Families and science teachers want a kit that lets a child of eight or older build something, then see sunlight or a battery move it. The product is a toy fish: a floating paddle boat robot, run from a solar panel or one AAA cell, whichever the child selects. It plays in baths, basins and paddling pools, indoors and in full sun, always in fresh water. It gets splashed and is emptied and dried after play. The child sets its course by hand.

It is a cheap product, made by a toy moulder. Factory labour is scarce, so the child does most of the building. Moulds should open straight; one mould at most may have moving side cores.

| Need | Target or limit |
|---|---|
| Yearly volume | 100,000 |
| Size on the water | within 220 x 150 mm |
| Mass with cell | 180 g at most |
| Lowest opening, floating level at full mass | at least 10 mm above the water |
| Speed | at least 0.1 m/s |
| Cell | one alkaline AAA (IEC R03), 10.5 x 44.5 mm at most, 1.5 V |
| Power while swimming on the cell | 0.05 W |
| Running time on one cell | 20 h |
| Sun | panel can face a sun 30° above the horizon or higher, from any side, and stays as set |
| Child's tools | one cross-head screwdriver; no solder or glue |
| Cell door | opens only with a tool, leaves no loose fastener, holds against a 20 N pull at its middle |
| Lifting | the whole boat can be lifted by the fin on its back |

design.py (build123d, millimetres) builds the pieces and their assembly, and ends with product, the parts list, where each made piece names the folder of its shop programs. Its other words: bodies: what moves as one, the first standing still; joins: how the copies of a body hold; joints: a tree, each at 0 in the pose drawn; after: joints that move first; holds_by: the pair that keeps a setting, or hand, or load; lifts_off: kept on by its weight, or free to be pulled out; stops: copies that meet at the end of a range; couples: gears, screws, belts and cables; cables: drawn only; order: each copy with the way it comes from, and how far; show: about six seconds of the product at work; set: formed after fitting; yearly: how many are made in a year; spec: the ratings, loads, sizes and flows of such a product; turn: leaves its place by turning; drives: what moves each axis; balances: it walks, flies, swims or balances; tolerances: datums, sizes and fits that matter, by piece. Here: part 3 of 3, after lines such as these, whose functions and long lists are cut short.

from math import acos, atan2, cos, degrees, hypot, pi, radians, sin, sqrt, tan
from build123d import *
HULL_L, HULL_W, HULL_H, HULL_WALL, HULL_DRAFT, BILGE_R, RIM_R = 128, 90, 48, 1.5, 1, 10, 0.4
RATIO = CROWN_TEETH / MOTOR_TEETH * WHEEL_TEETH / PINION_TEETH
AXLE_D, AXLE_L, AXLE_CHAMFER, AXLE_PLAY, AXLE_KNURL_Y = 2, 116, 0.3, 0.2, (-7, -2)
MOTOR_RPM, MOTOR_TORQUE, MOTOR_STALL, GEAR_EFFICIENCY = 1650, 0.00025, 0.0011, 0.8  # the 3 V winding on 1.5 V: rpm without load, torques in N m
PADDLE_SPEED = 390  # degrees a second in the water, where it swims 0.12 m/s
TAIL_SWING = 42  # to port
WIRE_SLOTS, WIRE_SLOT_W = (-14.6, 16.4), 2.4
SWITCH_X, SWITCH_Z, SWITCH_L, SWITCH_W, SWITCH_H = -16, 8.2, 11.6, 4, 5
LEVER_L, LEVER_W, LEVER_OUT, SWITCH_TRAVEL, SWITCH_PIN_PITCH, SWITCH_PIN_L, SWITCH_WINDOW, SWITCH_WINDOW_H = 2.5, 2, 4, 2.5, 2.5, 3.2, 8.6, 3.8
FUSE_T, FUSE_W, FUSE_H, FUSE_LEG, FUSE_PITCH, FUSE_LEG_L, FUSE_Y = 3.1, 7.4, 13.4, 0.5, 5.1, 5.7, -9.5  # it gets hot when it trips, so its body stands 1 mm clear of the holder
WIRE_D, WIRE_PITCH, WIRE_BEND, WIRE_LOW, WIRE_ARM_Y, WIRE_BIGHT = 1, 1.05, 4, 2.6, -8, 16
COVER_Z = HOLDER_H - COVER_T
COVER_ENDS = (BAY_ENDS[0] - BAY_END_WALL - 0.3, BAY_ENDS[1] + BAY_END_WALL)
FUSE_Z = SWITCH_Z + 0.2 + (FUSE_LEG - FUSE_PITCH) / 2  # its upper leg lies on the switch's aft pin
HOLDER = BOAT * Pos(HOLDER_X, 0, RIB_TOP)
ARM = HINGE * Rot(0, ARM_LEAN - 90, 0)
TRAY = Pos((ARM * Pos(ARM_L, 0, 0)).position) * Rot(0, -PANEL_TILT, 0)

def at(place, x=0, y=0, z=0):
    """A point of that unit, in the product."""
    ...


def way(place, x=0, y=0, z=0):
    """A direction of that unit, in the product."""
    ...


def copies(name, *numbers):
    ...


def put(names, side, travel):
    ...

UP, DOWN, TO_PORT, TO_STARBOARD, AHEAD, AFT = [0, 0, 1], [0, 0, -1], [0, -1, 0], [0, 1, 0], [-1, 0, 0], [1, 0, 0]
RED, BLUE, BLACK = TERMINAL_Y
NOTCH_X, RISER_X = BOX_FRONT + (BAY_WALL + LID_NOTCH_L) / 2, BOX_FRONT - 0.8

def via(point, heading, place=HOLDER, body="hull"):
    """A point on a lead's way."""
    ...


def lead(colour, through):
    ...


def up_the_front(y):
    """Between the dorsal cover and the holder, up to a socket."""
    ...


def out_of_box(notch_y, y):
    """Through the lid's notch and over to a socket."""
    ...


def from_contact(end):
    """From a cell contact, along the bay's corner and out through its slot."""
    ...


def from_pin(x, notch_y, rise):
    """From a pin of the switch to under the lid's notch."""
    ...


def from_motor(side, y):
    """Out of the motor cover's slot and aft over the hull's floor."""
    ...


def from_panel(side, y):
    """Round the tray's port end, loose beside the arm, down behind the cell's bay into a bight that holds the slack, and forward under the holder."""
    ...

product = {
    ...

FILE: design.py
    # Supplies: the AAA cell, 1.5 V, or the panel, 2 V and 50 mA in full sun. The motor takes 30 mA running and 0.18 A stalled, which is 0.27 W. The fuse in the cell's minus lead holds 0.3 A.
    # The eyelets lie sunk in their sockets, under caps that seat on the rims, so that no bare metal can be bridged from outside.
    # Common plus: the red leads of cell, panel and motor meet in the starboard socket.
    # The switch (0.2 A) drives the motor: its middle pin and the motor's minus meet in the port socket, by the black leads.
    # Its aft pin takes the cell's minus through the fuse, its front pin the panel's, by the blue leads and the middle socket; in the shade that position is off.
    "cables": [
        lead("red", [*from_contact(1), via((NOTCH_X + 2 * WIRE_BEND, 2 * WIRE_PITCH + 1, SWITCH_Z), (-1, -0.4, 0.3)), *out_of_box(2 * WIRE_PITCH, RED - WIRE_PITCH)]),
        lead("red", from_motor(1, RED) + up_the_front(RED)),
        lead("red", from_panel(-1, RED + WIRE_PITCH) + up_the_front(RED + WIRE_PITCH)),
        lead("blue", from_panel(1, BLUE + WIRE_PITCH / 2) + up_the_front(BLUE + WIRE_PITCH / 2)),
        lead("blue", from_pin(SWITCH_X - SWITCH_PIN_PITCH, BLUE - WIRE_PITCH / 2, WIRE_PITCH) + out_of_box(BLUE - WIRE_PITCH / 2, BLUE - WIRE_PITCH / 2)),
        lead("black", from_pin(SWITCH_X, -2 * WIRE_PITCH, -2 * WIRE_PITCH) + out_of_box(-2 * WIRE_PITCH, BLACK + WIRE_PITCH / 2)),
        lead("black", from_motor(-1, BLACK - WIRE_PITCH / 2) + up_the_front(BLACK - WIRE_PITCH / 2)),
        lead("black", [*from_contact(0), via((SWITCH_X + SWITCH_PIN_PITCH, WIRE_SLOTS[0], FUSE_Z - FUSE_PITCH / 2), AHEAD)]),  # to the fuse's lower leg
    ],
    "order": [
        {"put": ["Hull-1"]},
        {"group": "motor", "steps": [{"put": ["Motor-1", "Motor shaft-1"]}, put("Motor pinion-1", UP, 10)]},
        {"group": "gearbox", "steps": [
            {"put": ["Gearbox case-1"]},
            put("Crown gear-1", UP, 30),
            put("Gear pin-1", TO_PORT, 35),
            {"put": ["Axle gear-1"], "path": [[1.3, 0, 0], [0, 0, 30]]},
            put("Axle-1", TO_PORT, AXLE_L),  # it slides through both bearings and the gear; only the last 5 mm are pressed
            put("Hub-1", TO_PORT, 15),
            put("Hub-2", TO_STARBOARD, 15),
            put("@motor", DOWN, 25),  # the gearbox lies upside down for the motor and its cover
            put("Motor cover-1", DOWN, 15),
            put(copies("Screw", 1, 2), DOWN, 20),
        ]},
        put("@gearbox", UP, 60),
        {"group": "minus contact", "steps": [{"put": ["Cell contact-1"]}, put("Cell spring-1", TO_STARBOARD, 5)]},
        {"group": "lid", "steps": [{"put": ["Terminal lid-1"]}, put(copies("Terminal contact", 1, 2, 3), UP, 10)]},
        {"group": "panel", "steps": [
            {"put": ["Panel holder-1"]},
            put(["Solar panel-1", *copies("Solar panel pad", 1, 2)], TO_STARBOARD, 55),
            put(copies("Lead tab", 1, 2), TO_PORT, 22),
            put(copies("Screw", 3, 4), way(TRAY, z=-1), 15),
        ]},
        {"group": "panel arm", "steps": [{"put": ["Support arm-1"]}, put("@panel", way(TRAY, z=1), 15)]},
        {"group": "fused switch", "steps": [{"put": ["Slide switch-1", "Switch lever-1"]}, put("Fuse-1", TO_STARBOARD, 15)]},
        {"group": "power unit", "steps": [
            {"put": ["Battery holder-1"]},
            put("@minus contact", UP, 20),
            put("Cell contact-2", UP, 20),
            put("@fused switch", UP, 20),
            put("@lid", UP, 15),
            put("@panel arm", way(ARM, 1), 15),
        ]},
        put("@power unit", UP, 40),
        put(copies("Terminal cap", 1, 2, 3), UP, 15),
        {"group": "face", "steps": [{"put": ["Eye support-1"]}, put(["Eye-1", "Pupil-1"], AHEAD, 10), put(["Eye-2", "Pupil-2"], AHEAD, 10)]},
        put("@face", way(Rot(0, -HULL_DRAFT, 0), z=1), 25),
        put("Dorsal cover-1", UP, 30),
        put("Tail-1", UP, 10),
        put("Paddle wheel-1", TO_PORT, 15),
        put("Paddle wheel-2", TO_STARBOARD, 15),
        put("Cell-1", UP, 20),
        {"put": ["Battery cover-1"], "turn": {"at": at(HOLDER, 0, COVER_ENDS[0], COVER_Z), "axis": AFT, "angle": 8}, "path": [[0, 3, 0.42], [0, 0, 20]]},
        put("Door screw-1", UP, 15),  # it taps its way through the cover into the holder; undone, it hangs in the cover by its neck
    ],
    "show": [
        {"move": {"switch": SWITCH_TRAVEL, "arm": -35, "panel.lean": -35, "tail": TAIL_SWING}, "seconds": 1},
        {"move": {"paddles": PADDLE_SPEED, "panel.lean": -60}, "seconds": 1, "steady": True},
        {"move": {"paddles": 2 * PADDLE_SPEED, "tail": 2 * TAIL_SWING}, "seconds": 1, "steady": True},
        {"move": {"paddles": 3 * PADDLE_SPEED, "tail": 0, "panel.turn": 30}, "seconds": 1, "steady": True},
        {"move": {"paddles": 4 * PADDLE_SPEED, "arm": 0, "panel.lean": 0, "panel.turn": 0}, "seconds": 1, "steady": True},
        {"move": {"paddles": 5 * PADDLE_SPEED, "switch": 0}, "seconds": 1, "steady": True},
    ],
    "spec": {
        "grams": 155,
        "volts": 1.5,
        "watts": 0.05,
        "run_hours": 20,
        "loads": [{"joint": "paddles", "newton_metres": MOTOR_STALL * RATIO}],  # a wheel held fast; a push on a wheel only turns the motor
    },
}
